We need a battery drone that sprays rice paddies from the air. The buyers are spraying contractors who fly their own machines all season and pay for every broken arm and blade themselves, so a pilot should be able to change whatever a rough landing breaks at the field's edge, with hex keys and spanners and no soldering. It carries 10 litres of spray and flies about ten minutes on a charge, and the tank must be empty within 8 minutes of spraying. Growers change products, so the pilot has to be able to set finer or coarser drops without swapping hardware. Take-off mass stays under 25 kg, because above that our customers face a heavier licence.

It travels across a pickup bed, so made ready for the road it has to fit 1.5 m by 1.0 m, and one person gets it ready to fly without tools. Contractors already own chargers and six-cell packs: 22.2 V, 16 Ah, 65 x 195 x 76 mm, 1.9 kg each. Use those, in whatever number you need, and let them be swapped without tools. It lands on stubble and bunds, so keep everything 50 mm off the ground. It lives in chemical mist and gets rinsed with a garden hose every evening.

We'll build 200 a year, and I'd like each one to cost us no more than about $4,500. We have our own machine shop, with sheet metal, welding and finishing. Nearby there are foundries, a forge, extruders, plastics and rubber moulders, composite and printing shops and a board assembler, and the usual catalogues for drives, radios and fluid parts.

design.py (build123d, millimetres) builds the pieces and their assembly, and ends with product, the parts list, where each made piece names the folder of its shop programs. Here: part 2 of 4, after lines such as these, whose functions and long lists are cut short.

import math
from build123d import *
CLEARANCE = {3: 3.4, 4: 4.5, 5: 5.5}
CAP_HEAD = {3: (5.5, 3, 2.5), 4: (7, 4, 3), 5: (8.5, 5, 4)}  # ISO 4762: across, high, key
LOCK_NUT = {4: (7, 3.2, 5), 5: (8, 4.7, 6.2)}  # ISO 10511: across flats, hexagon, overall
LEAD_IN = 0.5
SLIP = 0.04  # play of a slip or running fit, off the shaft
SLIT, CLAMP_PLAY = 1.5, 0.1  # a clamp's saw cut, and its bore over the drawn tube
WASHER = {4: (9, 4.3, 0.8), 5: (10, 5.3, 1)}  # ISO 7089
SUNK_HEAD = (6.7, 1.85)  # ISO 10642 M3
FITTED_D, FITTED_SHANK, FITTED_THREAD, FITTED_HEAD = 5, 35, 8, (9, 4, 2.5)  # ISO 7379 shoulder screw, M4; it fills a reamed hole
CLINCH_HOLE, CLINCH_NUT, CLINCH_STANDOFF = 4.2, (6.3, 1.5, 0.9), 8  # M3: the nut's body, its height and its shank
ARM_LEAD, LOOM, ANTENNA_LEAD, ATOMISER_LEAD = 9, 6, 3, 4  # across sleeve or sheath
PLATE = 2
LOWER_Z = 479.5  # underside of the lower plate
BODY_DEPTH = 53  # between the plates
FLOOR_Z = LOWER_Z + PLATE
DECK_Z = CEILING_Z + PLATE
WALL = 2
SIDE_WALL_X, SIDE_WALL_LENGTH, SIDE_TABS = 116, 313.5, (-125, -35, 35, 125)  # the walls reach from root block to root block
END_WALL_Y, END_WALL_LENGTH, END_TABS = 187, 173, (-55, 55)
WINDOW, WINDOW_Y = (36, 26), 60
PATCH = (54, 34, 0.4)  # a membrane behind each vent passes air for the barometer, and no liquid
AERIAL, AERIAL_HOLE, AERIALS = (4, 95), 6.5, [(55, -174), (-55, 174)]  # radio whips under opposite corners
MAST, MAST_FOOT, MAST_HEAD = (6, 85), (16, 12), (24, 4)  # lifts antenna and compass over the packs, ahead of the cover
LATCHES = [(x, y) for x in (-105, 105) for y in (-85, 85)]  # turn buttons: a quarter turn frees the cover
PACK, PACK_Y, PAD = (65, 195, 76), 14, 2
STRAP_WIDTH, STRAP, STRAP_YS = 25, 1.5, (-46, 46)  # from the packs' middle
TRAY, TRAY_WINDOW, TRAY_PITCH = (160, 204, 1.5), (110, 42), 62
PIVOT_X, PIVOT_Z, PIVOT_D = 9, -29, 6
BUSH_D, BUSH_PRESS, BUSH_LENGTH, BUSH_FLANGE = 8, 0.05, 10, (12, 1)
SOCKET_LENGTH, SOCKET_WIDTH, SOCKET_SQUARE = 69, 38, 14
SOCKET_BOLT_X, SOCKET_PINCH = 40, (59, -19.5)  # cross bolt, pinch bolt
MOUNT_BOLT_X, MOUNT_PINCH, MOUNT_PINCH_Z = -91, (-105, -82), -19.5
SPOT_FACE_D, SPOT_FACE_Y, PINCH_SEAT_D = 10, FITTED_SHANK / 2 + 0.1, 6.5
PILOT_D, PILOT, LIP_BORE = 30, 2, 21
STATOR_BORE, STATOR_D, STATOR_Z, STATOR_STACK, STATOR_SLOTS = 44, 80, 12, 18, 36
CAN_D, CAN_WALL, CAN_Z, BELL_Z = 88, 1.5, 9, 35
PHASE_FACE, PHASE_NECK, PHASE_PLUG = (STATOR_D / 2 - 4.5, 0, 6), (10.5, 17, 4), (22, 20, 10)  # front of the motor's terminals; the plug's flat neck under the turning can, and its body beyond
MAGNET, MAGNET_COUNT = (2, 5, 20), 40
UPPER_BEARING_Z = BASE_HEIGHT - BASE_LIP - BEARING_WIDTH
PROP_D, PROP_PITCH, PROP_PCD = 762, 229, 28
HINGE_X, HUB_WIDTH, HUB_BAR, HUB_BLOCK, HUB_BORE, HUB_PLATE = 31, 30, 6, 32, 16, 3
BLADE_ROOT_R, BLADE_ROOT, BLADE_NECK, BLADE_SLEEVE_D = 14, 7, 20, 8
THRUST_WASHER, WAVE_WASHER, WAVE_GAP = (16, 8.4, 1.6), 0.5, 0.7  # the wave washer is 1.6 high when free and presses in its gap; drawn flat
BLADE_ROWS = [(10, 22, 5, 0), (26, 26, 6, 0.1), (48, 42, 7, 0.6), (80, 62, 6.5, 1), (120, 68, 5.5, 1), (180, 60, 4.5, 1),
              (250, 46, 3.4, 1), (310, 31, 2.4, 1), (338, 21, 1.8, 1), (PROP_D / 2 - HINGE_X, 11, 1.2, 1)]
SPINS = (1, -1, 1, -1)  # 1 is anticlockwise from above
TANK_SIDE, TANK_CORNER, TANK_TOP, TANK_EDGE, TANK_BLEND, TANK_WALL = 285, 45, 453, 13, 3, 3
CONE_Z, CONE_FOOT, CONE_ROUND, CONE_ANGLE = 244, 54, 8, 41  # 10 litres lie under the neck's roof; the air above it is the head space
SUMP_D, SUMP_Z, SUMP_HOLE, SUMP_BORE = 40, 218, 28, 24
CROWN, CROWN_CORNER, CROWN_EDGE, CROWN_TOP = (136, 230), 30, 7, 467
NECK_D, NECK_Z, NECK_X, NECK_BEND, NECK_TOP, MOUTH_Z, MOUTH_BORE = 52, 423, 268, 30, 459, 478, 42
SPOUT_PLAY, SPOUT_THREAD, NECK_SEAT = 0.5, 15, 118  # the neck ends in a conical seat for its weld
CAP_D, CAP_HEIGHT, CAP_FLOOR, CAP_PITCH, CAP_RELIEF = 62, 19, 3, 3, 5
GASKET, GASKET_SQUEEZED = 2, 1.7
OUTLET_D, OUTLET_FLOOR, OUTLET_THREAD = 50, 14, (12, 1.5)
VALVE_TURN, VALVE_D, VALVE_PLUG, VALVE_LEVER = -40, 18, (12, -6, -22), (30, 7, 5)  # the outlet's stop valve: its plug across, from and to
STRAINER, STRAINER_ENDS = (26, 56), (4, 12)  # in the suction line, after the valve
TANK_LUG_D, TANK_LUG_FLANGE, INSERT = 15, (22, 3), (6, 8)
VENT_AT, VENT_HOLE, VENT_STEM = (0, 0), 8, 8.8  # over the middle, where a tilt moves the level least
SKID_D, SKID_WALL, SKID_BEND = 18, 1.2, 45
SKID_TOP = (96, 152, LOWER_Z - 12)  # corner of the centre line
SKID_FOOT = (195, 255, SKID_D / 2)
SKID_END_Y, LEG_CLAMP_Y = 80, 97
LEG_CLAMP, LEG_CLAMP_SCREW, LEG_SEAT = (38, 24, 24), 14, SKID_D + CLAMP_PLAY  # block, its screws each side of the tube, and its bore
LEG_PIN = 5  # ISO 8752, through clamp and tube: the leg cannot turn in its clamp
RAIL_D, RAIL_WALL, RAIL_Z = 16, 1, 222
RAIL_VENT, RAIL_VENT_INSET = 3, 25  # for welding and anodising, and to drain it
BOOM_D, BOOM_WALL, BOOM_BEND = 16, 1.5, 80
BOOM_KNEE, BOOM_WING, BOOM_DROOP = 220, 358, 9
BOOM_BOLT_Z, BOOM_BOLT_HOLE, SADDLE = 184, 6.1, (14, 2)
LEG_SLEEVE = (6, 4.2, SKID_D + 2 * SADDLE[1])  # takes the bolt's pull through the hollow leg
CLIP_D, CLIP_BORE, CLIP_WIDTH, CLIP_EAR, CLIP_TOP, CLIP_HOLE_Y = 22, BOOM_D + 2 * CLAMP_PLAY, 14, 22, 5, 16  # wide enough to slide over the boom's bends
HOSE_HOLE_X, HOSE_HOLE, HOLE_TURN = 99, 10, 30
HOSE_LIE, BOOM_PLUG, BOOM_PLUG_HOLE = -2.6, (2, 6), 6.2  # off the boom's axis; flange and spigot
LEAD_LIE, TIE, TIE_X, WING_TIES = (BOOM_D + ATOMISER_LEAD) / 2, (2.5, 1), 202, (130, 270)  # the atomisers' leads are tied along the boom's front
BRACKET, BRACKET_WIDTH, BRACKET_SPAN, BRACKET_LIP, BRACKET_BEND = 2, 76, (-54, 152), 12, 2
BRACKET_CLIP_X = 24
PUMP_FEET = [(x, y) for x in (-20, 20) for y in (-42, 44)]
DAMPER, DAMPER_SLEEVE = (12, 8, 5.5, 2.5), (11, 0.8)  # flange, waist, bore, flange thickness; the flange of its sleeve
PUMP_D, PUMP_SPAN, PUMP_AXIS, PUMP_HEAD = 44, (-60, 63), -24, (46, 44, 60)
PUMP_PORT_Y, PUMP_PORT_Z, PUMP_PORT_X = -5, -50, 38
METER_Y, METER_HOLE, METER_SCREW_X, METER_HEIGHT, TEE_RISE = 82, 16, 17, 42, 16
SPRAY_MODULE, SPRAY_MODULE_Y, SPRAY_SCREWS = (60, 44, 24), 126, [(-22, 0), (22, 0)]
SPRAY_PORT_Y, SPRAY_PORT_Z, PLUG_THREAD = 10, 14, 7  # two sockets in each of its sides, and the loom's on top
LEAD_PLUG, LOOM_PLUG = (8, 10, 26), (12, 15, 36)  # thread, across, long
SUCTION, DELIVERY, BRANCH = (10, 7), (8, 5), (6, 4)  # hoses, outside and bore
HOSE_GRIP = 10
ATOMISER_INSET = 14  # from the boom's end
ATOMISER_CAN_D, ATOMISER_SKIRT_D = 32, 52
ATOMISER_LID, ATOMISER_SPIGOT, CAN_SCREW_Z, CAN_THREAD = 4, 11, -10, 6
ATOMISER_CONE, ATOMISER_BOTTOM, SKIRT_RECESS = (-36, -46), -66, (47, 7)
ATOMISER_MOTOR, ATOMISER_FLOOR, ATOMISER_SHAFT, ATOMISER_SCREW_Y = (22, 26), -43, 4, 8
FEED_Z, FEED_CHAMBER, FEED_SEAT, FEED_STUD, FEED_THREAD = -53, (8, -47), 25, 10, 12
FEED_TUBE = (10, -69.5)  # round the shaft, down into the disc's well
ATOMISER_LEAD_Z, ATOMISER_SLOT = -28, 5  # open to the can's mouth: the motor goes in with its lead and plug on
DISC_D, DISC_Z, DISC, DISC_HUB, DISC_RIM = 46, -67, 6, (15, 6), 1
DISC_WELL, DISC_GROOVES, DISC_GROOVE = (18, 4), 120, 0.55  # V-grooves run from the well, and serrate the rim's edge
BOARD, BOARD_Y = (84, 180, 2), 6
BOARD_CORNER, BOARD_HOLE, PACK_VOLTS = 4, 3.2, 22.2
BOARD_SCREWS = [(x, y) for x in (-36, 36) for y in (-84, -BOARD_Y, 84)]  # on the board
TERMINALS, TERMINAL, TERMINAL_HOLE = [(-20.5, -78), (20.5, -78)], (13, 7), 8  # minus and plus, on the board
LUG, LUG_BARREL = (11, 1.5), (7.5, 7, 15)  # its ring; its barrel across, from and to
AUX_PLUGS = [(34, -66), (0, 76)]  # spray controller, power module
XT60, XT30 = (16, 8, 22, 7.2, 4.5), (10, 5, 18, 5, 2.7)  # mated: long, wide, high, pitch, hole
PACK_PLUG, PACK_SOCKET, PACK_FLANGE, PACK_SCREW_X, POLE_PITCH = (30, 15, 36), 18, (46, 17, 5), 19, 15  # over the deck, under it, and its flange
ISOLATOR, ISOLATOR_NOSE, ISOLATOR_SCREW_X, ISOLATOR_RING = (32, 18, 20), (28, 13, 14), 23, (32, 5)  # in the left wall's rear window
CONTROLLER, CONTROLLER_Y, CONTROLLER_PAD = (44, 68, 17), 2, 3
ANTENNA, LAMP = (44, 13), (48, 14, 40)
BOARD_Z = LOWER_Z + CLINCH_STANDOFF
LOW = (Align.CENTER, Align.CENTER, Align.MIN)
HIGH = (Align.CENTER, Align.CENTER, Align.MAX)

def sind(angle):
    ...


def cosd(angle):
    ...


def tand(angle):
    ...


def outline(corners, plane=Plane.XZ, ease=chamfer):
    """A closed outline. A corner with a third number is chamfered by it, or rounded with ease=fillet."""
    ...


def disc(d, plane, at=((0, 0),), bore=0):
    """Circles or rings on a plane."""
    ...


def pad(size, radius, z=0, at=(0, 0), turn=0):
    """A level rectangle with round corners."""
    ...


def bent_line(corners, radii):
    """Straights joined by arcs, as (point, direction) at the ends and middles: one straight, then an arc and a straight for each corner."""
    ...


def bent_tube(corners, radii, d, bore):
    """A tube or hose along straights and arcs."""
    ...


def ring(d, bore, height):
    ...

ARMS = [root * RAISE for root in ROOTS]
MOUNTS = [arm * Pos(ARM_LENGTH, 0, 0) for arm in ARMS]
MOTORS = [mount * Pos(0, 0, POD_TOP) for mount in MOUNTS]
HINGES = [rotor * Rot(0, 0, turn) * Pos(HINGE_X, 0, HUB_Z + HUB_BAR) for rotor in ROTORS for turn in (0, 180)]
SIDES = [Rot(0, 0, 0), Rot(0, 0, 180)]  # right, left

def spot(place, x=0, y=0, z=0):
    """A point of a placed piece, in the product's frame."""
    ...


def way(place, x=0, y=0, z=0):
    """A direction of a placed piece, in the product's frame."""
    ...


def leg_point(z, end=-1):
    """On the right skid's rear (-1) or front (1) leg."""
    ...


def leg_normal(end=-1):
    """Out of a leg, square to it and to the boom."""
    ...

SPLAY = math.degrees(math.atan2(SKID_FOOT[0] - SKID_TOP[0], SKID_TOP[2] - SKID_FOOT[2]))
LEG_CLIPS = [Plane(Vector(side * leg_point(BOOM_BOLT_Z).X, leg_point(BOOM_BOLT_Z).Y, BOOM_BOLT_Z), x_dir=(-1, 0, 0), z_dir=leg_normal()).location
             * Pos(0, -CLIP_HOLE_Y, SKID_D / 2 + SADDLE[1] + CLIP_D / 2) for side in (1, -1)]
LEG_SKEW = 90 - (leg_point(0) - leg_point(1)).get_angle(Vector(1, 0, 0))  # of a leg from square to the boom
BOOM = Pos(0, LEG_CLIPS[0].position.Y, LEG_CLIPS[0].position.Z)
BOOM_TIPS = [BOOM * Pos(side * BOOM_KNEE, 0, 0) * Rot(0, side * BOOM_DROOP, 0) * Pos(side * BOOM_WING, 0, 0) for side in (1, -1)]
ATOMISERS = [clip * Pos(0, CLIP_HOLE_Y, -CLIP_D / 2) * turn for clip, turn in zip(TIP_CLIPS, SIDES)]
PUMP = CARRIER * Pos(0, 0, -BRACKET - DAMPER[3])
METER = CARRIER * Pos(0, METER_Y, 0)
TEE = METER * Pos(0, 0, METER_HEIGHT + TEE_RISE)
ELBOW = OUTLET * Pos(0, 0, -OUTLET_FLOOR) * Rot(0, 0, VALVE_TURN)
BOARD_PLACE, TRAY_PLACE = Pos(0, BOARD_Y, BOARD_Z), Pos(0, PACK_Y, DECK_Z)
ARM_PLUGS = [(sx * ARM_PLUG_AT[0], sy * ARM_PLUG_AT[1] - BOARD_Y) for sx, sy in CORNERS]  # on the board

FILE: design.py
def aerofoil(x, chord, thickness, twist, spin):
    """A cambered section across the blade, its leading edge toward the way it turns."""
    angle = twist * math.degrees(math.atan2(PROP_PITCH, 2 * math.pi * (x + HINGE_X)))
    stations = [(1, 0.06), (0.7, 0.33), (0.4, 0.49), (0.2, 0.47), (0.06, 0.3)]  # along the chord, half thickness
    points = []
    for u, half in stations + [(0, 0)] + [(u, -half) for u, half in reversed(stations)]:
        along, up = (0.5 - 0.15 * twist - u) * chord, half * thickness + twist * 0.12 * chord * u * (1 - u)
        points.append((spin * (along * cosd(angle) - up * sind(angle)), BLADE_ROOT / 2 + along * sind(angle) + up * cosd(angle)))
    with BuildSketch(Plane.YZ.offset(x)) as sketch:
        with BuildLine():
            Spline(*points)
            Line(points[-1], points[0])
        make_face()
    return sketch.sketch


def make_blade(spin):
    with BuildPart() as blade:
        loft([aerofoil(*row, spin) for row in BLADE_ROWS])
        extrude(outline([(-BLADE_ROOT_R, -BLADE_ROOT_R, BLADE_ROOT_R - 0.5), (BLADE_NECK, -BLADE_ROOT_R), (BLADE_NECK, BLADE_ROOT_R),
                         (-BLADE_ROOT_R, BLADE_ROOT_R, BLADE_ROOT_R - 0.5)], Plane.XY, fillet), BLADE_ROOT)
        Hole(BLADE_SLEEVE_D / 2)
    return blade.part


def make_stator():
    yoke, tip, overhang = STATOR_BORE / 2 + 4, STATOR_D / 2, 3
    with BuildPart() as stator:
        with BuildSketch(Plane.XY.offset(STATOR_Z)):
            Circle(yoke)
            with PolarLocations(tip - 8, STATOR_SLOTS):
                Rectangle(16, 4)
            Circle(tip, mode=Mode.INTERSECT)
            Circle(STATOR_BORE / 2, mode=Mode.SUBTRACT)
        extrude(amount=STATOR_STACK)
        for z in (STATOR_Z - overhang, STATOR_Z + STATOR_STACK):  # end windings
            extrude(disc(2 * tip - 5, Plane.XY.offset(z), bore=2 * yoke + 1), overhang)
        with Locations((tip - 7, 0, 3)):
            Box(5, 17, STATOR_Z - overhang - 3, align=LOW)  # terminals of the three phases
    return stator.part


def make_phase_plug():
    """Both halves, mated. x = 0 is the front of the motor's terminals, which carry one half; the other is on the speed controller's leads."""
    with BuildPart() as plug:
        for start, size in ((0, PHASE_NECK), (PHASE_NECK[0], PHASE_PLUG)):
            with Locations((start, 0, 0)):
                Box(*size, align=(Align.MIN, Align.CENTER, Align.CENTER))
        chamfer(plug.edges().group_by(Axis.X)[-1], 1)
    return plug.part


def make_magnet_ring():
    inside = CAN_D / 2 - CAN_WALL
    with BuildPart() as can:
        extrude(disc(CAN_D, Plane.XY.offset(CAN_Z), bore=2 * inside), BELL_Z - CAN_Z)
        with Locations((0, 0, STATOR_Z + STATOR_STACK / 2)):
            with PolarLocations(inside - MAGNET[0] / 2, MAGNET_COUNT):
                Box(*MAGNET)
    return can.part


# ---------------------------------------------------------------- tank

def tank_form(inset, run_out=0):
    """The tank's outside, or the room inset within it; the neck runs out past its end."""
    foot, floor, reach = CONE_FOOT / 2 - inset * tand(CONE_ANGLE / 2), CONE_Z + inset, TANK_SIDE
    top, crown_top = TANK_TOP - inset, CROWN_TOP - inset
    with BuildPart() as form:
        revolve(outline([(0, floor), (foot, floor, CONE_ROUND - inset), (reach, floor + (reach - foot) * tand(CONE_ANGLE)), (0, MOUTH_Z + reach)], ease=fillet), Axis.Z)
        extrude(pad([TANK_SIDE - 2 * inset] * 2, TANK_CORNER - inset, top, turn=45), -top, mode=Mode.INTERSECT)
        flanks = form.faces().filter_by(GeomType.CONE)[0].edges().filter_by(lambda edge: edge.center().Z > CONE_Z + 30 and edge.geom_type != GeomType.LINE)
        fillet(flanks + form.edges().group_by(Axis.Z)[-1], TANK_EDGE - inset)
        extrude(pad([size - 2 * inset for size in CROWN], CROWN_CORNER - inset, top), crown_top - top)
        fillet(form.edges().group_by(Axis.Z)[-1], CROWN_EDGE - inset)
        fillet(form.faces().filter_by(Plane.XY).sort_by(Axis.Z)[-2].inner_wires()[0].edges(), TANK_BLEND + inset)
        add(bent_tube([(TANK_SIDE / 3, 0, NECK_Z), (NECK_X, 0, NECK_Z), (NECK_X, 0, NECK_TOP + run_out)], NECK_BEND, NECK_D - 2 * inset, 0))
        root = [edge for edge in form.edges(Select.NEW) if edge.geom_type == GeomType.BSPLINE and edge.center().X < NECK_X - 2 * NECK_BEND]
        fillet(root, TANK_BLEND + inset)
    return form.part


def make_tank():
    with BuildPart() as tank:
        add(tank_form(0))
        add(tank_form(TANK_WALL, 1), mode=Mode.SUBTRACT)
        with Locations((*VENT_AT, CROWN_TOP)):
            Hole(VENT_HOLE / 2, 2 * TANK_WALL)
        with Locations((NECK_X, 0, NECK_TOP)):
            CounterSinkHole(NECK_D / 2 - TANK_WALL - 1, NECK_D / 2, TANK_WALL, NECK_SEAT)
        extrude(disc(SUMP_HOLE, Plane.XY.offset(CONE_Z)), TANK_WALL, mode=Mode.SUBTRACT)
    return tank.part


def spout_section(thread, length, hole, bore, seat=180):
    """A threaded spout, spin-welded to the tank. z = 0 is the gasket's face; a spigot centres it in the tank's hole."""
    r, spigot = thread / 2, (hole - SPOUT_PLAY) / 2
    root = length + (r - spigot) * tand(90 - seat / 2)
    return outline([(bore / 2, 0), (r, 0, 1.5), (r, length), (spigot, root), (spigot, root + TANK_WALL, LEAD_IN), (bore / 2, root + TANK_WALL)])


def make_filler_spout():
    with BuildPart() as spout:
        revolve(spout_section(NECK_D, MOUTH_Z - NECK_TOP, NECK_D - 2 * TANK_WALL, MOUTH_BORE, NECK_SEAT), Axis.Z)
    return spout.part


def make_outlet_spout():
    with BuildPart() as spout:
        revolve(spout_section(SUMP_D, CONE_Z - SUMP_Z, SUMP_HOLE, SUMP_BORE), Axis.Z)
    return spout.part


def make_tank_lug():
    """Spin-welded to the tank's crown."""
    r, flange, height = TANK_LUG_D / 2, TANK_LUG_FLANGE[0] / 2, LOWER_Z - CROWN_TOP
    with BuildPart() as lug:
        revolve(outline([(0, 0), (flange, 0), (flange, TANK_LUG_FLANGE[1], 1), (r, TANK_LUG_FLANGE[1]), (r, height, LEAD_IN), (0, height)]), Axis.Z)
        with Locations((0, 0, height)):
            Hole(INSERT[0] / 2, INSERT[1] + 1.5)
    return lug.part


def cap_section(outside, thread, floor):
    """A screw cap, mouth up. z = 0 is the gasket's seat; the gasket lies in the thread's relief."""
    depth, relief = CAP_HEIGHT - CAP_FLOOR, thread / 2 + 0.5
    return outline([(0, -floor), (outside / 2, -floor, 1), (outside / 2, depth, 1), (thread / 2, depth, LEAD_IN), (thread / 2, CAP_RELIEF),
                    (relief, CAP_RELIEF), (relief, 0), (0, 0)])


def make_filler_cap():
    with BuildPart() as cap:
        revolve(cap_section(CAP_D, NECK_D, CAP_FLOOR), Axis.Z)
    return cap.part


def make_outlet_cap():
    with BuildPart() as cap:
        revolve(cap_section(OUTLET_D, SUMP_D, OUTLET_FLOOR), Axis.Z)
        Hole(OUTLET_THREAD[0] / 2)
    return cap.part


def make_filler_gasket():
    return ring(NECK_D, NECK_D - 12, GASKET)


def make_outlet_gasket():
    return ring(SUMP_D, SUMP_D - 12, GASKET)


# ---------------------------------------------------------------- skids and boom

SKID_CORNERS = [Vector(SKID_TOP[0], -SKID_END_Y, SKID_TOP[2]), leg_point(SKID_TOP[2]), leg_point(SKID_FOOT[2]),
                leg_point(SKID_FOOT[2], 1), leg_point(SKID_TOP[2], 1), Vector(SKID_TOP[0], SKID_END_Y, SKID_TOP[2])]
BOOM_CORNERS = [Vector(x, 0, z) for x, z in ((-BOOM_KNEE - BOOM_WING * cosd(BOOM_DROOP), -BOOM_WING * sind(BOOM_DROOP)), (-BOOM_KNEE, 0),
                                             (BOOM_KNEE, 0), (BOOM_KNEE + BOOM_WING * cosd(BOOM_DROOP), -BOOM_WING * sind(BOOM_DROOP)))]
HOLE_WAY = Vector(0, cosd(HOLE_TURN), sind(HOLE_TURN))  # the boom's holes face the tee


def make_skid():
    """Both legs are drilled for the boom, so that one piece serves either side."""
    with BuildPart() as skid:
        add(bent_tube(SKID_CORNERS, SKID_BEND, SKID_D, SKID_D - 2 * SKID_WALL))
        for end in (-1, 1):
            extrude(disc(BOOM_BOLT_HOLE, Plane(leg_point(BOOM_BOLT_Z, end), z_dir=leg_normal(end))), SKID_D, both=True, mode=Mode.SUBTRACT)
            extrude(disc(LEG_PIN, Plane.XY.offset(SKID_TOP[2]), [(SKID_TOP[0], end * LEG_CLAMP_Y)]), SKID_D, both=True, mode=Mode.SUBTRACT)
    return skid.part


RAIL_HALF = leg_point(RAIL_Z, 1).Y
RAKE = (leg_point(0, 1) - leg_point(1, 1)).get_angle(Vector(sind(SPLAY), 0, -cosd(SPLAY)))
RAIL_VENTS = [(0, end * (RAIL_HALF - RAIL_VENT_INSET)) for end in (-1, 1)]
RAIL_PLACE = Pos(leg_point(RAIL_Z).X, 0, RAIL_Z) * Rot(0, -SPLAY, 0)


def make_side_rail():
    """Its ends are coped to the legs."""
    with BuildPart() as rail:
        extrude(disc(RAIL_D, Plane.XZ, bore=RAIL_D - 2 * RAIL_WALL), RAIL_HALF - 5, both=True)
        with Locations(*[Pos(0, end * RAIL_HALF, 0) * Rot(end * RAKE, 0, 0) for end in (-1, 1)]):
            Cylinder(SKID_D / 2 + 0.1, 3 * RAIL_D, mode=Mode.SUBTRACT)
        extrude(disc(RAIL_VENT, Plane.XY, RAIL_VENTS), -RAIL_D, mode=Mode.SUBTRACT)
    return rail.part


def make_leg_clamp():
    """The outer screw passes both jaws and the plate, and draws them against a standoff."""
    length, width, height = LEG_CLAMP
    with BuildPart() as clamp:
        extrude(outline([(-length / 2, -height / 2, 4), (length / 2, -height / 2, 1), (length / 2, height / 2), (-length / 2, height / 2)]), width / 2, both=True)
        with Locations(Plane.XZ.offset(width / 2), Plane.ZX.offset(width / 2)):
            CounterSinkHole(LEG_SEAT / 2, LEG_SEAT / 2 + LEAD_IN, width, 90)
        with Locations((length / 2, 0, 0)):
            Box(length, width, SLIT, mode=Mode.SUBTRACT)
        for x, d in ((-LEG_CLAMP_SCREW, 4), (0, LEG_PIN), (LEG_CLAMP_SCREW, CLEARANCE[4])):
            with Locations((x, 0)):
                Hole(d / 2)
    return clamp.part


def make_boom():
    """The holes are for the hoses that slant in through them"""
    with BuildPart() as boom:
        add(bent_tube(BOOM_CORNERS, BOOM_BEND, BOOM_D, BOOM_D - 2 * BOOM_WALL))
        extrude(disc(HOSE_HOLE, Plane((0, 0, 0), x_dir=(1, 0, 0), z_dir=HOLE_WAY), [(-HOSE_HOLE_X, 0), (HOSE_HOLE_X, 0)]), BOOM_D, mode=Mode.SUBTRACT)
    return boom.part


def make_boom_plug():
    """Shuts the boom's end, and keeps the hose off its edge."""
    (flange, depth), spigot = BOOM_PLUG, BOOM_D / 2 - BOOM_WALL - 0.05
    with BuildPart() as plug:
        revolve(outline([(0, -depth), (spigot, -depth, 0.3), (spigot, 0), (BOOM_D / 2, 0), (BOOM_D / 2, flange, LEAD_IN), (0, flange)]), Axis.Z)
        with Locations((HOSE_LIE, 0)):
            Hole(BOOM_PLUG_HOLE / 2)
    return plug.part


def make_boom_clip():
    """One bolt shuts the slit and holds the clip to a leg, the pump bracket or an atomiser."""
    r = CLIP_D / 2
    with BuildPart() as clip:
        extrude(disc(CLIP_D, Plane.YZ), CLIP_WIDTH / 2, both=True)
        shoulder = math.sqrt(r ** 2 - CLIP_TOP ** 2)
        extrude(outline([(0, -r), (CLIP_EAR, -r, 1.5), (CLIP_EAR, CLIP_TOP, 1.5), (0, CLIP_TOP)], Plane.YZ, fillet), CLIP_WIDTH / 2, both=True)
        fillet(clip.edges().filter_by(Axis.X).sort_by_distance((0, shoulder, CLIP_TOP))[0], 3.2)
        with Locations(Plane.YZ.offset(CLIP_WIDTH / 2), Plane.ZY.offset(CLIP_WIDTH / 2)):
            CounterSinkHole(CLIP_BORE / 2, CLIP_BORE / 2 + LEAD_IN, CLIP_WIDTH, 90)
        with Locations((0, CLIP_EAR, 0)):
            Box(CLIP_WIDTH, 2 * CLIP_EAR, SLIT, mode=Mode.SUBTRACT)
        with Locations((0, CLIP_HOLE_Y)):
            Hole(CLEARANCE[4] / 2)
    return clip.part


BRACKET_HOLES = [(CLEARANCE[4], [(-BRACKET_CLIP_X, CLIP_HOLE_Y), (BRACKET_CLIP_X, CLIP_HOLE_Y)]), (DAMPER[1], PUMP_FEET), (METER_HOLE, [(0, METER_Y)]),
                 (CLEARANCE[3], [(-METER_SCREW_X, METER_Y), (METER_SCREW_X, METER_Y)] + [(x, y + SPRAY_MODULE_Y) for x, y in SPRAY_SCREWS])]


def make_pump_bracket():
    out, inner = BRACKET_WIDTH / 2, BRACKET_WIDTH / 2 - BRACKET
    with BuildPart() as bracket:
        extrude(outline([(-out, -BRACKET_LIP), (-inner, -BRACKET_LIP), (-inner, -BRACKET, BRACKET_BEND), (inner, -BRACKET, BRACKET_BEND), (inner, -BRACKET_LIP),
                         (out, -BRACKET_LIP), (out, 0, BRACKET_BEND + BRACKET), (-out, 0, BRACKET_BEND + BRACKET)], Plane.XZ.offset(-BRACKET_SPAN[0]), fillet),
                BRACKET_SPAN[1] - BRACKET_SPAN[0], dir=(0, 1, 0))
        for d, points in BRACKET_HOLES:
            extrude(disc(d, Plane.XY, points), -BRACKET, mode=Mode.SUBTRACT)
    return bracket.part


# ---------------------------------------------------------------- atomiser

ATOMISER_ROOM = ATOMISER_MOTOR[0] + 0.4
CAN_SCREWS = [Pos(0, side * ATOMISER_CAN_D / 2, CAN_SCREW_Z) * Rot(-side * 90, 0, 0) for side in (-1, 1)]
GROOVE_ENDS = (Vector(DISC_WELL[0] / 2, 0, 0.05 - DISC_WELL[1]), Vector(DISC_D / 2, 0, -DISC_GROOVE))  # of a groove's root


def make_atomiser_housing():
    can, skirt, tube, chamber = ATOMISER_CAN_D / 2, ATOMISER_SKIRT_D / 2, FEED_TUBE[0] / 2, FEED_CHAMBER[0] / 2
    room, recess, top, shaft = ATOMISER_ROOM / 2, ATOMISER_BOTTOM + SKIRT_RECESS[1], -ATOMISER_LID, ATOMISER_SHAFT / 2 + 0.25
    with BuildPart() as housing:
        revolve(outline([(room, top, LEAD_IN), (can, top, 0.3), (can, ATOMISER_CONE[0]), (skirt, ATOMISER_CONE[1]), (skirt, ATOMISER_BOTTOM, LEAD_IN),
                         (SKIRT_RECESS[0] / 2, ATOMISER_BOTTOM), (SKIRT_RECESS[0] / 2, recess), (tube, recess), (tube, FEED_TUBE[1], LEAD_IN), (chamber, FEED_TUBE[1]),
                         (chamber, FEED_CHAMBER[1]), (shaft, FEED_CHAMBER[1]), (shaft, ATOMISER_FLOOR), (room, ATOMISER_FLOOR)]), Axis.Z)
        extrude(disc(CLEARANCE[3], Plane.XY.offset(recess), [(0, -ATOMISER_SCREW_Y), (0, ATOMISER_SCREW_Y)]), ATOMISER_FLOOR - recess, mode=Mode.SUBTRACT)
        with BuildSketch(Plane.YZ):
            SlotCenterPoint((0, top), (0, ATOMISER_LEAD_Z), ATOMISER_SLOT)
        extrude(amount=-skirt, mode=Mode.SUBTRACT)
        with Locations(*CAN_SCREWS):
            CounterSinkHole(CLEARANCE[3] / 2, SUNK_HEAD[0] / 2, can, 90)
        # Feed: spot face, M5 for the fitting, and on into the tube over the disc
        extrude(disc(11, Plane.YZ.offset(FEED_SEAT), [(0, FEED_Z)]), skirt, mode=Mode.SUBTRACT)
        extrude(disc(5, Plane.YZ.offset(FEED_SEAT), [(0, FEED_Z)]), -FEED_THREAD, mode=Mode.SUBTRACT)
        extrude(disc(4.2, Plane.YZ, [(0, FEED_Z)]), skirt, mode=Mode.SUBTRACT)
    return housing.part


def make_atomiser_lid():
    can, spigot, under = ATOMISER_CAN_D / 2, (ATOMISER_ROOM - 0.1) / 2, -ATOMISER_LID
    with BuildPart() as lid:
        revolve(outline([(2, 0), (can, 0, LEAD_IN), (can, under), (spigot, under), (spigot, under - ATOMISER_SPIGOT, LEAD_IN), (2, under - ATOMISER_SPIGOT)]), Axis.Z)
        with Locations(*CAN_SCREWS):
            Hole(1.5, can - spigot + CAN_THREAD)
    return lid.part


def atomiser_dish():
    r, hub, bore, bottom = DISC_D / 2, DISC_HUB[0] / 2, ATOMISER_SHAFT / 2, -DISC - DISC_HUB[1]
    with BuildPart() as dish:
        revolve(outline([(bore, -DISC_WELL[1]), (DISC_WELL[0] / 2, -DISC_WELL[1]), (r, 0), (r, -DISC_RIM), (hub, -DISC), (hub, bottom, LEAD_IN), (bore, bottom)]), Axis.Z)
    return dish.part


def make_atomiser_disc():
    """Each groove leads 6 mL a minute to the rim, where it leaves as one thread."""
    start, end = GROOVE_ENDS
    with BuildPart() as spinner:
        add(atomiser_dish())
        with BuildSketch(Plane(start, x_dir=(0, 1, 0), z_dir=end - start)):
            Polygon((0, 0), (DISC_GROOVE + 0.15, DISC_GROOVE + 0.1), (-DISC_GROOVE - 0.15, DISC_GROOVE + 0.1), align=None)
        groove = extrude(amount=(end - start).length + 1, mode=Mode.PRIVATE)
        for turn in range(3):
            with PolarLocations(0, DISC_GROOVES // 3, turn * 360 / DISC_GROOVES):
                add(groove, mode=Mode.SUBTRACT)
        extrude(disc(3, Plane.YZ, [(0, -DISC - DISC_HUB[1] / 2)]), DISC_HUB[0] / 2, mode=Mode.SUBTRACT)
    return spinner.part


def make_atomiser_motor():
    with BuildPart() as case:
        extrude(disc(ATOMISER_MOTOR[0], Plane.XY), ATOMISER_MOTOR[1])
        chamfer(case.edges().group_by(Axis.Z)[-1], 1)
        extrude(disc(ATOMISER_SHAFT + 0.1, Plane.XY), ATOMISER_MOTOR[1] - 2, mode=Mode.SUBTRACT)
        extrude(disc(11.5, Plane.XY.offset(5.9)), 15.2, mode=Mode.SUBTRACT)
        extrude(disc(3, Plane.XY, [(0, -ATOMISER_SCREW_Y), (0, ATOMISER_SCREW_Y)]), 5, mode=Mode.SUBTRACT)
    return case.part


SHAFT_FLAT = ATOMISER_SHAFT / 2 - 0.5


def make_atomiser_rotor():
    end = DISC_Z - DISC - DISC_HUB[1] - ATOMISER_FLOOR
    with BuildPart() as rotor:
        revolve(outline([(0, end), (ATOMISER_SHAFT / 2, end, 0.3), (ATOMISER_SHAFT / 2, 6), (5.5, 6), (5.5, 21), (ATOMISER_SHAFT / 2, 21),
                         (ATOMISER_SHAFT / 2, 23.5), (0, 23.5)]), Axis.Z)
        with Locations((SHAFT_FLAT, 0, end)):
            Box(2, 4, DISC_HUB[1], align=(Align.MIN, Align.CENTER, Align.MIN), mode=Mode.SUBTRACT)
    return rotor.part


# ---------------------------------------------------------------- pump, fittings and hoses

ELBOW_DROP, ELBOW_REACH, TEE_REACH, METER_INLET, FITTING_LENGTH = 13, 26, 19, 22, 16


def make_pump():
    """Hangs by four feet at z = 0: controller, crankcase and motor in line, the diaphragm head below."""
    shaft = Plane.ZX.location * Pos(PUMP_AXIS, 0)
    with BuildPart() as pump:
        extrude(disc(PUMP_D, Plane(shaft).offset(PUMP_SPAN[0])), PUMP_SPAN[1] - PUMP_SPAN[0])
        fillet(pump.edges().filter_by(GeomType.CIRCLE), 4)
        extrude(pad(PUMP_HEAD, 7, -4, (0, PUMP_PORT_Y)), 4 - PUMP_HEAD[2])
        fillet(pump.edges().group_by(Axis.Z)[0], 3)
        for y in {y for _, y in PUMP_FEET}:
            extrude(pad((52, 12), 5, at=(0, y)), -10)
        extrude(disc(4, Plane.XY, PUMP_FEET), -10, mode=Mode.SUBTRACT)
        port = [(PUMP_PORT_Y, PUMP_PORT_Z)]
        extrude(disc(15, Plane.YZ, port), PUMP_PORT_X, both=True)
        for (d, _), side in ((SUCTION, 1), (DELIVERY, -1)):
            extrude(disc(d, Plane.YZ.offset(side * PUMP_PORT_X), port), -side * HOSE_GRIP, mode=Mode.SUBTRACT)
        extrude(disc(DELIVERY[1], Plane.YZ, port), PUMP_PORT_X, both=True, mode=Mode.SUBTRACT)
        add(shaft * pump_rotor_form(0.1), mode=Mode.SUBTRACT)
    return pump.part


def pump_rotor_form(play):
    with BuildPart() as rotor:
        extrude(disc(6 + play, Plane.XY.offset(-22 - play)), PUMP_SPAN[1] + 22 + 2 * play)
        extrude(disc(20 + 5 * play, Plane.XY.offset(20 - play)), 30 + 2 * play)
        extrude(disc(14 + 35 * play, Plane.XY.offset(PUMP_PORT_Y - 4 - play), [(0 if play else 1.5, 0)]), 8 + 2 * play)  # eccentric
    return rotor.part


def make_pump_rotor():
    return pump_rotor_form(0)


def make_grommet(size, sheet):
    """z = 0 is the top of the sheet that it sits in."""
    flange, waist, bore, lip = size
    with BuildPart() as grommet:
        revolve(outline([(bore / 2, lip), (flange / 2, lip, 0.8), (flange / 2, 0), (waist / 2, 0), (waist / 2, -sheet), (flange / 2, -sheet),
                         (flange / 2, -sheet - lip, 0.8), (bore / 2, -sheet - lip)]), Axis.Z)
    return grommet.part


def make_damper_sleeve():
    """The screw clamps this to the pump's foot, and not the rubber."""
    with BuildPart() as sleeve:
        extrude(disc(DAMPER_SLEEVE[0], Plane.XY), DAMPER_SLEEVE[1])
        extrude(disc(DAMPER[2], Plane.XY), -BRACKET - 2 * DAMPER[3])
        Hole(2.1)
    return sleeve.part


def make_flow_meter():
    with BuildPart() as meter:
        with BuildSketch():
            SlotCenterToCenter(2 * METER_SCREW_X, 10)
        extrude(amount=6)
        extrude(pad((24, 22), 5), METER_HEIGHT - 12)
        extrude(disc(14, Plane.XY.offset(-METER_INLET)), METER_INLET + METER_HEIGHT)
        extrude(disc(3, Plane.XY, [(-METER_SCREW_X, 0), (METER_SCREW_X, 0)]), 6, mode=Mode.SUBTRACT)
        with Locations(Pos(0, 0, METER_HEIGHT), Pos(0, 0, -METER_INLET) * Rot(180, 0, 0)):
            CounterBoreHole(DELIVERY[1] / 2, DELIVERY[0] / 2, HOSE_GRIP)
    return meter.part


def make_tee():
    with BuildPart() as tee:
        extrude(disc(12, Plane.YZ), TEE_REACH, both=True)
        extrude(disc(11, Plane.XY), -TEE_RISE)
        extrude(disc(DELIVERY[0], Plane.XY), -TEE_RISE - HOSE_GRIP)
        extrude(disc(DELIVERY[1], Plane.XY), -TEE_RISE - HOSE_GRIP, mode=Mode.SUBTRACT)
        with Locations(Plane.YZ.offset(TEE_REACH), Plane.ZY.offset(TEE_REACH)):
            CounterBoreHole(BRANCH[1] / 2, BRANCH[0] / 2, HOSE_GRIP)
    return tee.part


def make_outlet_elbow():
    """The body of the angle stop valve."""
    plug, roof, bottom = VALVE_PLUG
    with BuildPart() as elbow:
        extrude(disc(OUTLET_THREAD[0], Plane.XY), 9)
        with BuildSketch():
            RegularPolygon(VALVE_D / 2 + 0.5, 6, major_radius=False)
        extrude(amount=-4)
        extrude(disc(VALVE_D, Plane.XY), bottom)
        extrude(disc(14, Plane.YZ, [(0, -ELBOW_DROP)]), ELBOW_REACH)
        extrude(disc(SUCTION[1] + 1, Plane.XY.offset(9)), bottom, mode=Mode.SUBTRACT)
        extrude(disc(plug, Plane.XY.offset(roof)), bottom, mode=Mode.SUBTRACT)
        with Locations(Plane.YZ.offset(ELBOW_REACH).location * Pos(0, -ELBOW_DROP)):
            CounterBoreHole(SUCTION[1] / 2, SUCTION[0] / 2, HOSE_GRIP, ELBOW_REACH)
    return elbow.part


def make_valve_plug():
    """Open with its lever along the outlet; a quarter turn shuts the tank off, so that the strainer can be opened."""
    plug, roof, bottom = VALVE_PLUG
    with BuildPart() as cock:
        extrude(disc(plug - SLIP, Plane.XY.offset(roof)), bottom - roof)
        with BuildSketch(Plane.XY.offset(bottom)):
            Circle(VALVE_D / 2 - 2)
            SlotOverall(*VALVE_LEVER[:2])
        extrude(amount=-VALVE_LEVER[2])
        extrude(disc(SUCTION[1] + 1, Plane.XY), -ELBOW_DROP - SUCTION[1] / 2 - 0.5, mode=Mode.SUBTRACT)
        extrude(disc(SUCTION[1], Plane.YZ, [(0, -ELBOW_DROP)]), plug, mode=Mode.SUBTRACT)
    return cock.part


def make_feed_fitting():
    with BuildPart() as fitting:
        with BuildSketch():
            RegularPolygon(4.5, 6, major_radius=False)
        extrude(amount=4)
        extrude(disc(8.8, Plane.XY), FITTING_LENGTH)
        extrude(disc(5, Plane.XY), -FEED_STUD)
        with Locations((0, 0, FITTING_LENGTH)):
            CounterBoreHole(1.25, BRANCH[0] / 2, HOSE_GRIP)
    return fitting.part


STRAINER_PLACE, STRAINER_LENGTH = ELBOW * Pos(ELBOW_REACH, 0, -ELBOW_DROP) * Rot(0, 90, 0), STRAINER[1] + sum(STRAINER_ENDS)


def make_strainer():
    """Its barrel unscrews."""
    r, hose, bore, start, end = STRAINER[0] / 2, SUCTION[0] / 2, SUCTION[1] / 2, STRAINER_ENDS[0], STRAINER_ENDS[0] + STRAINER[1]
    with BuildPart() as strainer:
        revolve(outline([(bore, -HOSE_GRIP), (hose, -HOSE_GRIP, LEAD_IN), (hose, start), (r, start, 3), (r, end, 3), (hose + 2, end), (hose + 2, STRAINER_LENGTH),
                         (hose, STRAINER_LENGTH), (hose, STRAINER_LENGTH - HOSE_GRIP), (bore, STRAINER_LENGTH - HOSE_GRIP), (bore, end - 3), (r - 2, end - 3, 2),
                         (r - 2, start + 3, 2), (bore, start + 3)]), Axis.Z)
    return strainer.part


def make_vent_valve():
    """Lets air in as the pump draws, wet or dry, and keeps the liquid in when a tilt drowns it. Its lips are left off"""
    r, barb = VENT_STEM / 2, -TANK_WALL - 0.2
    with BuildPart() as valve:
        revolve(outline([(1, 6), (7, 6, 2), (7, 0), (r, 0), (r, barb), (r + 0.7, barb), (r - 1, -8), (1, -8)]), Axis.Z)
    return valve.part


PUMP_PORTS = [spot(PUMP, side * (PUMP_PORT_X - HOSE_GRIP), PUMP_PORT_Y, PUMP_PORT_Z) for side in (1, -1)]


def make_suction_hose():
    start, end = spot(STRAINER_PLACE, z=STRAINER_LENGTH - HOSE_GRIP), PUMP_PORTS[0]
    return bent_tube([start, start + way(STRAINER_PLACE, z=84), end + Vector(92, 0, 0), end], [110, 50], *SUCTION)


def make_delivery_hose():
    start, end = PUMP_PORTS[1], spot(METER, 0, 0, HOSE_GRIP - METER_INLET)
    low = end.Z - 44
    return bent_tube([start, start + Vector(-72, 0, 0), (start.X - 72, end.Y, low), (0, end.Y, low), end], [40, 40, 26], *DELIVERY)


def in_boom(side, x, offset):
    """A point on the boom's straight middle, offset toward its holes."""
    return spot(BOOM, side * x) + HOLE_WAY * offset


def make_branch_hose(side):
    """From the tee into the boom, along inside it, and in a loop from its end to the atomiser."""
    tip, atomiser = (BOOM_TIPS[side < 0], ATOMISERS[side < 0])
    start, lie, loop = spot(TEE, side * (TEE_REACH - HOSE_GRIP)), HOSE_LIE, 38
    end = spot(atomiser, FEED_SEAT + FITTING_LENGTH - HOSE_GRIP, 0, FEED_Z)
    return bent_tube([start, start + Vector(side * 40, 0, 0), in_boom(side, HOSE_HOLE_X + 5.5, lie), in_boom(side, BOOM_KNEE, lie),
                      spot(tip, side * loop) + HOLE_WAY * lie, spot(atomiser, loop + ATOMISER_INSET + 14, 0, FEED_Z), end], [36, 18, BOOM_BEND, 32, 22], *BRANCH)


# ---------------------------------------------------------------- electrics

def make_distribution_board():
    with BuildPart() as board:
        extrude(pad(BOARD, BOARD_CORNER), BOARD[2])
        extrude(disc(BOARD_HOLE, Plane.XY, BOARD_SCREWS), BOARD[2], mode=Mode.SUBTRACT)
        extrude(disc(TERMINAL_HOLE, Plane.XY, TERMINALS), BOARD[2], mode=Mode.SUBTRACT)
        extrude(disc(XT60[4], Plane.XY, [(x, y + pole * XT60[3] / 2) for x, y in ARM_PLUGS for pole in (-1, 1)]), BOARD[2], mode=Mode.SUBTRACT)
        extrude(disc(XT30[4], Plane.XY, [(x + pole * XT30[3] / 2, y) for x, y in AUX_PLUGS for pole in (-1, 1)]), BOARD[2], mode=Mode.SUBTRACT)
    return board.part


def housing(size, radius=3):
    """A boxed or potted unit, standing on z = 0."""
    with BuildPart() as box:
        extrude(pad(size, radius), size[2])
        chamfer(box.edges().group_by(Axis.Z)[-1], 1)
    return box.part


def make_controller_pad():
    with BuildPart() as foam:
        extrude(pad((CONTROLLER[0] - 4, CONTROLLER[1] - 4), 3), CONTROLLER_PAD)
    return foam.part


def make_plug(size):
    """A keyed socket with its plug pushed on."""
    length, width, height = size[:3]
    with BuildPart() as plug:
        extrude(outline([(-length / 2, -width / 2), (length / 2, -width / 2, width / 3), (length / 2, width / 2, width / 3), (-length / 2, width / 2)], Plane.XY), height)
    return plug.part


def make_pack_plug():
    """z = 0 is the deck. The socket is screwed to it; the pack's plug stands free above, with ribs for the fingers."""
    with BuildPart() as plug:
        extrude(pad(PACK_PLUG, 2, -PACK_SOCKET), PACK_SOCKET + PACK_PLUG[2])
        extrude(pad(PACK_FLANGE, 3), PACK_FLANGE[2])
        for z in (PACK_PLUG[2] - 2, PACK_PLUG[2] - 20):
            extrude(pad((PACK_PLUG[0] + 2, PACK_PLUG[1] - 5), 1, z), 2)
        extrude(disc(3, Plane.XY, [(-PACK_SCREW_X, 0), (PACK_SCREW_X, 0)]), PACK_FLANGE[2], mode=Mode.SUBTRACT)
    return plug.part


def make_isolator_socket():
    """z = 0 is the wall's inner face. Its flange shuts the window."""
    with BuildPart() as socket:
        extrude(pad(ISOLATOR, 3, WALL), -WALL - ISOLATOR[2])
        extrude(pad(PATCH, 3), -PACK_FLANGE[2])
        extrude(pad(ISOLATOR_NOSE, 3, WALL), -ISOLATOR_NOSE[2], mode=Mode.SUBTRACT)
        extrude(disc(3, Plane.XY, [(-ISOLATOR_SCREW_X, 0), (ISOLATOR_SCREW_X, 0)]), -PACK_FLANGE[2], mode=Mode.SUBTRACT)
    return socket.part


def make_isolator_key():
    """Holds the main fuse, and links the two packs. It goes in last and comes out first, by its ring."""
    (across, rim), top = ISOLATOR_RING, WALL + ISOLATOR[2]
    with BuildPart() as key:
        extrude(pad([size - 0.1 for size in ISOLATOR_NOSE], 3, WALL), 0.5 - ISOLATOR_NOSE[2])
        chamfer(key.edges().group_by(Axis.Z)[0], LEAD_IN)
        extrude(pad(ISOLATOR, 3, WALL), ISOLATOR[2])
        extrude(disc(across, Plane.XZ, [(0, top + across / 2 - rim)], across - 2 * rim + 2), rim / 2, both=True)
    return key.part


def make_terminal():
    with BuildPart() as terminal:
        extrude(disc(TERMINAL[0], Plane.XY), TERMINAL[1])
        extrude(disc(TERMINAL_HOLE - 0.1, Plane.XY), -BOARD[2])
        Hole(2.5)
    return terminal.part


def make_cable_lug():
    barrel, start, end = LUG_BARREL
    with BuildPart() as lug:
        with BuildSketch():
            Circle(LUG[0] / 2)
            Rectangle(barrel - 1, start + 2, align=(Align.CENTER, Align.MAX))
            Circle(WASHER[5][1] / 2, mode=Mode.SUBTRACT)
        extrude(amount=LUG[1])
        extrude(disc(barrel, Plane.XZ.offset(start), [(0, barrel / 2 - 0.5)]), end - start)
    return lug.part

SPRAY_PORTS = [Pos(side * SPRAY_MODULE[0] / 2, y, SPRAY_PORT_Z) * Rot(0, side * 90, 0) for y in (SPRAY_PORT_Y, -SPRAY_PORT_Y) for side in (1, -1)]  # atomisers, pump, flow meter
LOOM_PORT = Pos(0, -SPRAY_PORT_Y, SPRAY_MODULE[2])


def make_spray_controller():
    with BuildPart() as box:
        add(housing(SPRAY_MODULE))
        extrude(disc(3, Plane.XY, SPRAY_SCREWS), PLUG_THREAD, mode=Mode.SUBTRACT)
        for ports, plug in ((SPRAY_PORTS, LEAD_PLUG), ([LOOM_PORT], LOOM_PLUG)):
            with Locations(*ports):
                Hole(plug[0] / 2, PLUG_THREAD + 2)
    return box.part


def make_round_plug(size):
    """A keyed and sealed plug, moulded on its lead."""
    thread, r, length = size[0] / 2, size[1] / 2, size[2]
    with BuildPart() as plug:
        revolve(outline([(0, -PLUG_THREAD), (thread, -PLUG_THREAD, LEAD_IN), (thread, 0), (r, 0), (r, 0.6 * length), (0.6 * r, length), (0, length)]), Axis.Z)
    return plug.part


def make_vent_patch():
    with BuildPart() as patch:
        extrude(pad(PATCH, 3), PATCH[2])
    return patch.part


def make_aerial():
    """z = 0 is the top of the plate that it snaps into."""
    r, waist = AERIAL[0] / 2, AERIAL_HOLE / 2
    with BuildPart() as whip:
        revolve(outline([(0, 3), (waist - 0.5, 3), (waist + 0.7, 0), (waist, 0), (waist, -PLATE), (waist + 2, -PLATE), (waist + 2, -PLATE - 2), (r, -PLATE - 12),
                         (r, -AERIAL[1], 1), (0, -AERIAL[1])]), Axis.Z)
    return whip.part


def make_antenna_mast():
    r, foot, head, neck = MAST[0] / 2, MAST_FOOT[0] / 2, MAST_HEAD[0] / 2, MAST[1] - MAST_HEAD[1]
    with BuildPart() as mast:
        revolve(outline([(2, 0), (foot, 0), (foot, MAST_FOOT[1], 3), (r, MAST_FOOT[1]), (r, neck), (head, neck, 2), (head, MAST[1]), (0, MAST[1]),
                         (0, MAST_FOOT[1] - 2), (2, MAST_FOOT[1] - 2)]), Axis.Z)
    return mast.part


def make_pack():
    with BuildPart() as pack:
        Box(*PACK, align=LOW)
        fillet(pack.edges(), 3)
    return pack.part


def make_strap():
    """Round both packs and through the tray."""
    height = TRAY[2] + PAD + PACK[2]
    with BuildPart() as strap:
        extrude(outline([(x * (PACK[0] + STRAP), z, STRAP + r) for x, z, r in ((-1, -STRAP, 0.2), (1, -STRAP, 0.2), (1, height + STRAP, 3), (-1, height + STRAP, 3))], ease=fillet),
                STRAP_WIDTH / 2, both=True)
        extrude(outline([(x * PACK[0], z, r) for x, z, r in ((-1, 0, 0.2), (1, 0, 0.2), (1, height, 3), (-1, height, 3))], ease=fillet), STRAP_WIDTH, both=True, mode=Mode.SUBTRACT)
    return strap.part


def make_antenna():
    with BuildPart() as puck:
        Cylinder(ANTENNA[0] / 2, ANTENNA[1], align=LOW)
        fillet(puck.edges().group_by(Axis.Z)[-1], 5)
    return puck.part


def make_lamp():
    with BuildPart() as lamp:
        extrude(pad((LAMP[0], LAMP[2]), 3), LAMP[1] - 2)
        chamfer(lamp.edges().group_by(Axis.Z)[-1], 1)
        extrude(disc(20, Plane.XY), LAMP[1])  # lens
        fillet(lamp.edges().group_by(Axis.Z)[-1], 1.5)
    return lamp.part


# ---------------------------------------------------------------- standard parts

def make_screw(d, length, heads=CAP_HEAD):
    across, high, key = heads[d]
    ease = 0.1 * d if heads is CAP_HEAD else 0.8 * high
    with BuildPart() as screw:
        revolve(outline([(0, -length), (d / 2, -length), (d / 2, 0), (across / 2, 0), (across / 2, high, ease), (0, high)], ease=fillet), Axis.Z)
        with BuildSketch(Plane.XY.offset(high)):
            RegularPolygon(key / 2, 6, major_radius=False)
        extrude(amount=-0.55 * high, mode=Mode.SUBTRACT)
    return screw.part


def make_set_screw():
    with BuildPart() as screw:
        Cylinder(1.5, 4, align=HIGH)
        with BuildSketch():
            RegularPolygon(0.75, 6, major_radius=False)
        extrude(amount=-2, mode=Mode.SUBTRACT)
    return screw.part


def make_fitted_screw():
    r, (across, high, key) = (FITTED_D - SLIP / 2) / 2, FITTED_HEAD
    with BuildPart() as screw:
        revolve(outline([(0, -FITTED_SHANK - FITTED_THREAD), (2, -FITTED_SHANK - FITTED_THREAD, LEAD_IN), (2, -FITTED_SHANK), (r, -FITTED_SHANK, 0.2), (r, 0),
                         (across / 2, 0), (across / 2, high, LEAD_IN), (0, high)]), Axis.Z)
        with BuildSketch(Plane.XY.offset(high)):
            RegularPolygon(key / 2, 6, major_radius=False)
        extrude(amount=-0.55 * high, mode=Mode.SUBTRACT)
    return screw.part


def make_sunk_screw(length):
    with BuildPart() as screw:
        revolve(outline([(0, -length), (1.5, -length), (1.5, -SUNK_HEAD[1]), (SUNK_HEAD[0] / 2, 0), (0, 0)]), Axis.Z)
        with BuildSketch():
            RegularPolygon(1, 6, major_radius=False)
        extrude(amount=-1.1, mode=Mode.SUBTRACT)
    return screw.part


def make_pin(d, length, bore=0):
    with BuildPart() as pin:
        revolve(outline([(bore / 2, 0), (d / 2, 0, 0.3), (d / 2, length, 0.3), (bore / 2, length)]), Axis.Z)
    return pin.part


def make_lock_nut(d):
    flats, hexagon, height = LOCK_NUT[d]
    with BuildPart() as nut:
        with BuildSketch():
            RegularPolygon(flats / 2, 6, major_radius=False)
        extrude(amount=hexagon)
        Cylinder(flats / 2 - 0.3, height, align=LOW)
        Hole(d / 2)
    return nut.part


def make_pivot_bush():
    r = (BUSH_D + BUSH_PRESS) / 2
    with BuildPart() as bush:
        revolve(outline([(PIVOT_D / 2, BUSH_FLANGE[1]), (BUSH_FLANGE[0] / 2, BUSH_FLANGE[1]), (BUSH_FLANGE[0] / 2, 0), (r, 0),
                         (r, BUSH_FLANGE[1] - BUSH_LENGTH, 0.3), (PIVOT_D / 2, BUSH_FLANGE[1] - BUSH_LENGTH)]), Axis.Z)
    return bush.part


def make_saddle_washer():
    with BuildPart() as washer:
        extrude(disc(SADDLE[0], Plane.XY, bore=LEG_SLEEVE[0] + 0.2), -SADDLE[1] - 2.5)
        extrude(disc(SKID_D, Plane.XZ, [(0, -SADDLE[1] - SKID_D / 2)]), SADDLE[0], both=True, mode=Mode.SUBTRACT)
    return washer.part


def make_clinch_nut():
    across, high, shank = CLINCH_NUT
    with BuildPart() as nut:
        extrude(disc(across, Plane.XY), high)
        extrude(disc(CLINCH_HOLE, Plane.XY), -shank)
        Hole(1.5)
    return nut.part


def make_cable_tie():
    """Drawn tight round the loom; it sits on the grommet and takes the loom's pull."""
    with BuildPart() as tie:
        extrude(disc(LOOM + 2 * TIE[1], Plane.XY, bore=LOOM), TIE[0])
        with Locations((0, LOOM / 2 + 2.5, 0)):
            Box(4, 4, 4.5, align=LOW)
    return tie.part


def make_lead_tie():
    """Round the boom and the lead that lies on it."""
    with BuildPart() as tie:
        for out, mode in ((TIE[1], Mode.ADD), (0, Mode.SUBTRACT)):
            boom, lead, lean = BOOM_D / 2 + out, ATOMISER_LEAD / 2 + out, math.degrees(math.acos((BOOM_D - ATOMISER_LEAD) / 2 / LEAD_LIE))
            with BuildSketch():
                with BuildLine():
                    back, front = CenterArc((0, 0), boom, lean, 360 - 2 * lean), CenterArc((LEAD_LIE, 0), lead, -lean, 2 * lean)
                    Line(back @ 1, front @ 0)
                    Line(front @ 1, back @ 0)
                make_face()
            extrude(amount=TIE[0] / 2, both=True, mode=mode)
        with Locations((0, BOOM_D / 2 + 2.2, 0)):
            Box(4, 4, 4.5)
    return tie.part


def make_insert():
    with BuildPart() as insert:
        extrude(disc(INSERT[0], Plane.XY, bore=5), -INSERT[1])
    return insert.part


# ---------------------------------------------------------------- places of the small parts

UP, DOWN, FLIP = Vector(0, 0, 1), Vector(0, 0, -1), Rot(180, 0, 0)
TO_LEFT, TO_RIGHT = Rot(-90, 0, 0), Rot(90, 0, 0)  # turn a part's z to +y and to -y
RED_ARMS = 3  # the rear right arm's fittings are black


def each(places, *offsets):
    """Every offset at every place."""
    return [place * offset for place in places for offset in offsets]


def level(points, z, turn=Location()):
    return [Pos(x, y, z) * turn for x, y in points]


PINCH_HEADS = each(ARMS, Pos(SOCKET_PINCH[0], -SOCKET_WIDTH / 2, SOCKET_PINCH[1]) * TO_RIGHT)
FITTED_HEADS = [each(places, Pos(x, -SPOT_FACE_Y, 0) * TO_RIGHT) for places, x in ((ARMS, SOCKET_BOLT_X), (MOUNTS, MOUNT_BOLT_X))]
CLIP_BOLT = Pos(0, CLIP_HOLE_Y, CLIP_TOP)
CLIP_FOOT = Pos(0, CLIP_HOLE_Y, -CLIP_D / 2)
SADDLES = [clip * CLIP_FOOT * Rot(0, 0, side * LEG_SKEW) for clip, side in zip(LEG_CLIPS, (1, -1))]
FAR_SADDLES = each(SADDLES, Pos(0, 0, -LEG_SLEEVE[2]) * Rot(0, 180, 0))
BEARING_SEATS = each(MOTORS, Pos(0, 0, UPPER_BEARING_Z), Pos(0, 0, -PILOT))
BLADE_SEATS = each(HINGES, Pos(0, 0, THRUST_WASHER[2]))
BLADE_SPINS = [spin for spin in SPINS for _ in range(2)]
LEG_CLAMPS = each(SIDES, *[Pos(SKID_TOP[0], end * LEG_CLAMP_Y, SKID_TOP[2]) for end in (-1, 1)])
PACK_Z = DECK_Z + TRAY[2] + PAD
PLUG_Z = BOARD_Z + BOARD[2]
CONTROLLER_TOP, CONTROLLER_PORT = PLUG_Z + CONTROLLER_PAD + CONTROLLER[2], PLUG_Z + 13
CONTROLLER_ENDS = [CONTROLLER_Y + end * CONTROLLER[1] / 2 for end in (-1, 1)]
WALL_Z = FLOOR_Z + BODY_DEPTH / 2
LAMP_PLACE = Pos(0, -END_WALL_Y - WALL / 2, WALL_Z) * TO_RIGHT
SIDE_WALLS = each(SIDES, Plane.YZ.offset(SIDE_WALL_X - WALL / 2).location * Pos(0, WALL_Z))
END_WALLS = each(SIDES, Pos(0, END_WALL_Y + WALL / 2, WALL_Z) * TO_RIGHT)
ISOLATOR_PLACE = SIDE_WALLS[1] * Pos(WINDOW_Y, 0)
PATCHES = [wall * Pos(x, 0, -PATCH[2]) for wall, x in ((SIDE_WALLS[0], -WINDOW_Y), (SIDE_WALLS[0], WINDOW_Y), (SIDE_WALLS[1], -WINDOW_Y))] + [END_WALLS[0] * Pos(0, 0, WALL)]
LATCH_PLACES = level(LATCHES, DECK_Z)
TERMINAL_TOPS = each([BOARD_PLACE], *level(TERMINALS, BOARD[2] + TERMINAL[1]))
ACROSS_BOOM = [Plane((0, 0, 0), x_dir=HOLE_WAY, z_dir=(side, 0, 0)).location for side in (1, -1)]
LEAD_TIES = [place * ACROSS_BOOM[0] for side, tip in zip((1, -1), BOOM_TIPS)
             for place in [BOOM * Pos(side * TIE_X, 0, 0)] + [tip * Pos(side * (x - BOOM_WING), 0, 0) for x in WING_TIES]]


# ---------------------------------------------------------------- wiring

LEAD_BEND, MAIN_LEAD = 3.1, 6  # a bend's radius in diameters; 8 AWG


def route(*legs):
    """Points of a cable: each leg is (body, corners, bend radius)."""
    return [[body, list(point), list(direction)] for body, corners, radius in legs for point, direction in bent_line(corners, radius)]


def cable(d, colour, corners):
    return {"d": d, "finish": f"{colour} rubber", "through": route(("frame", corners, LEAD_BEND * d))}
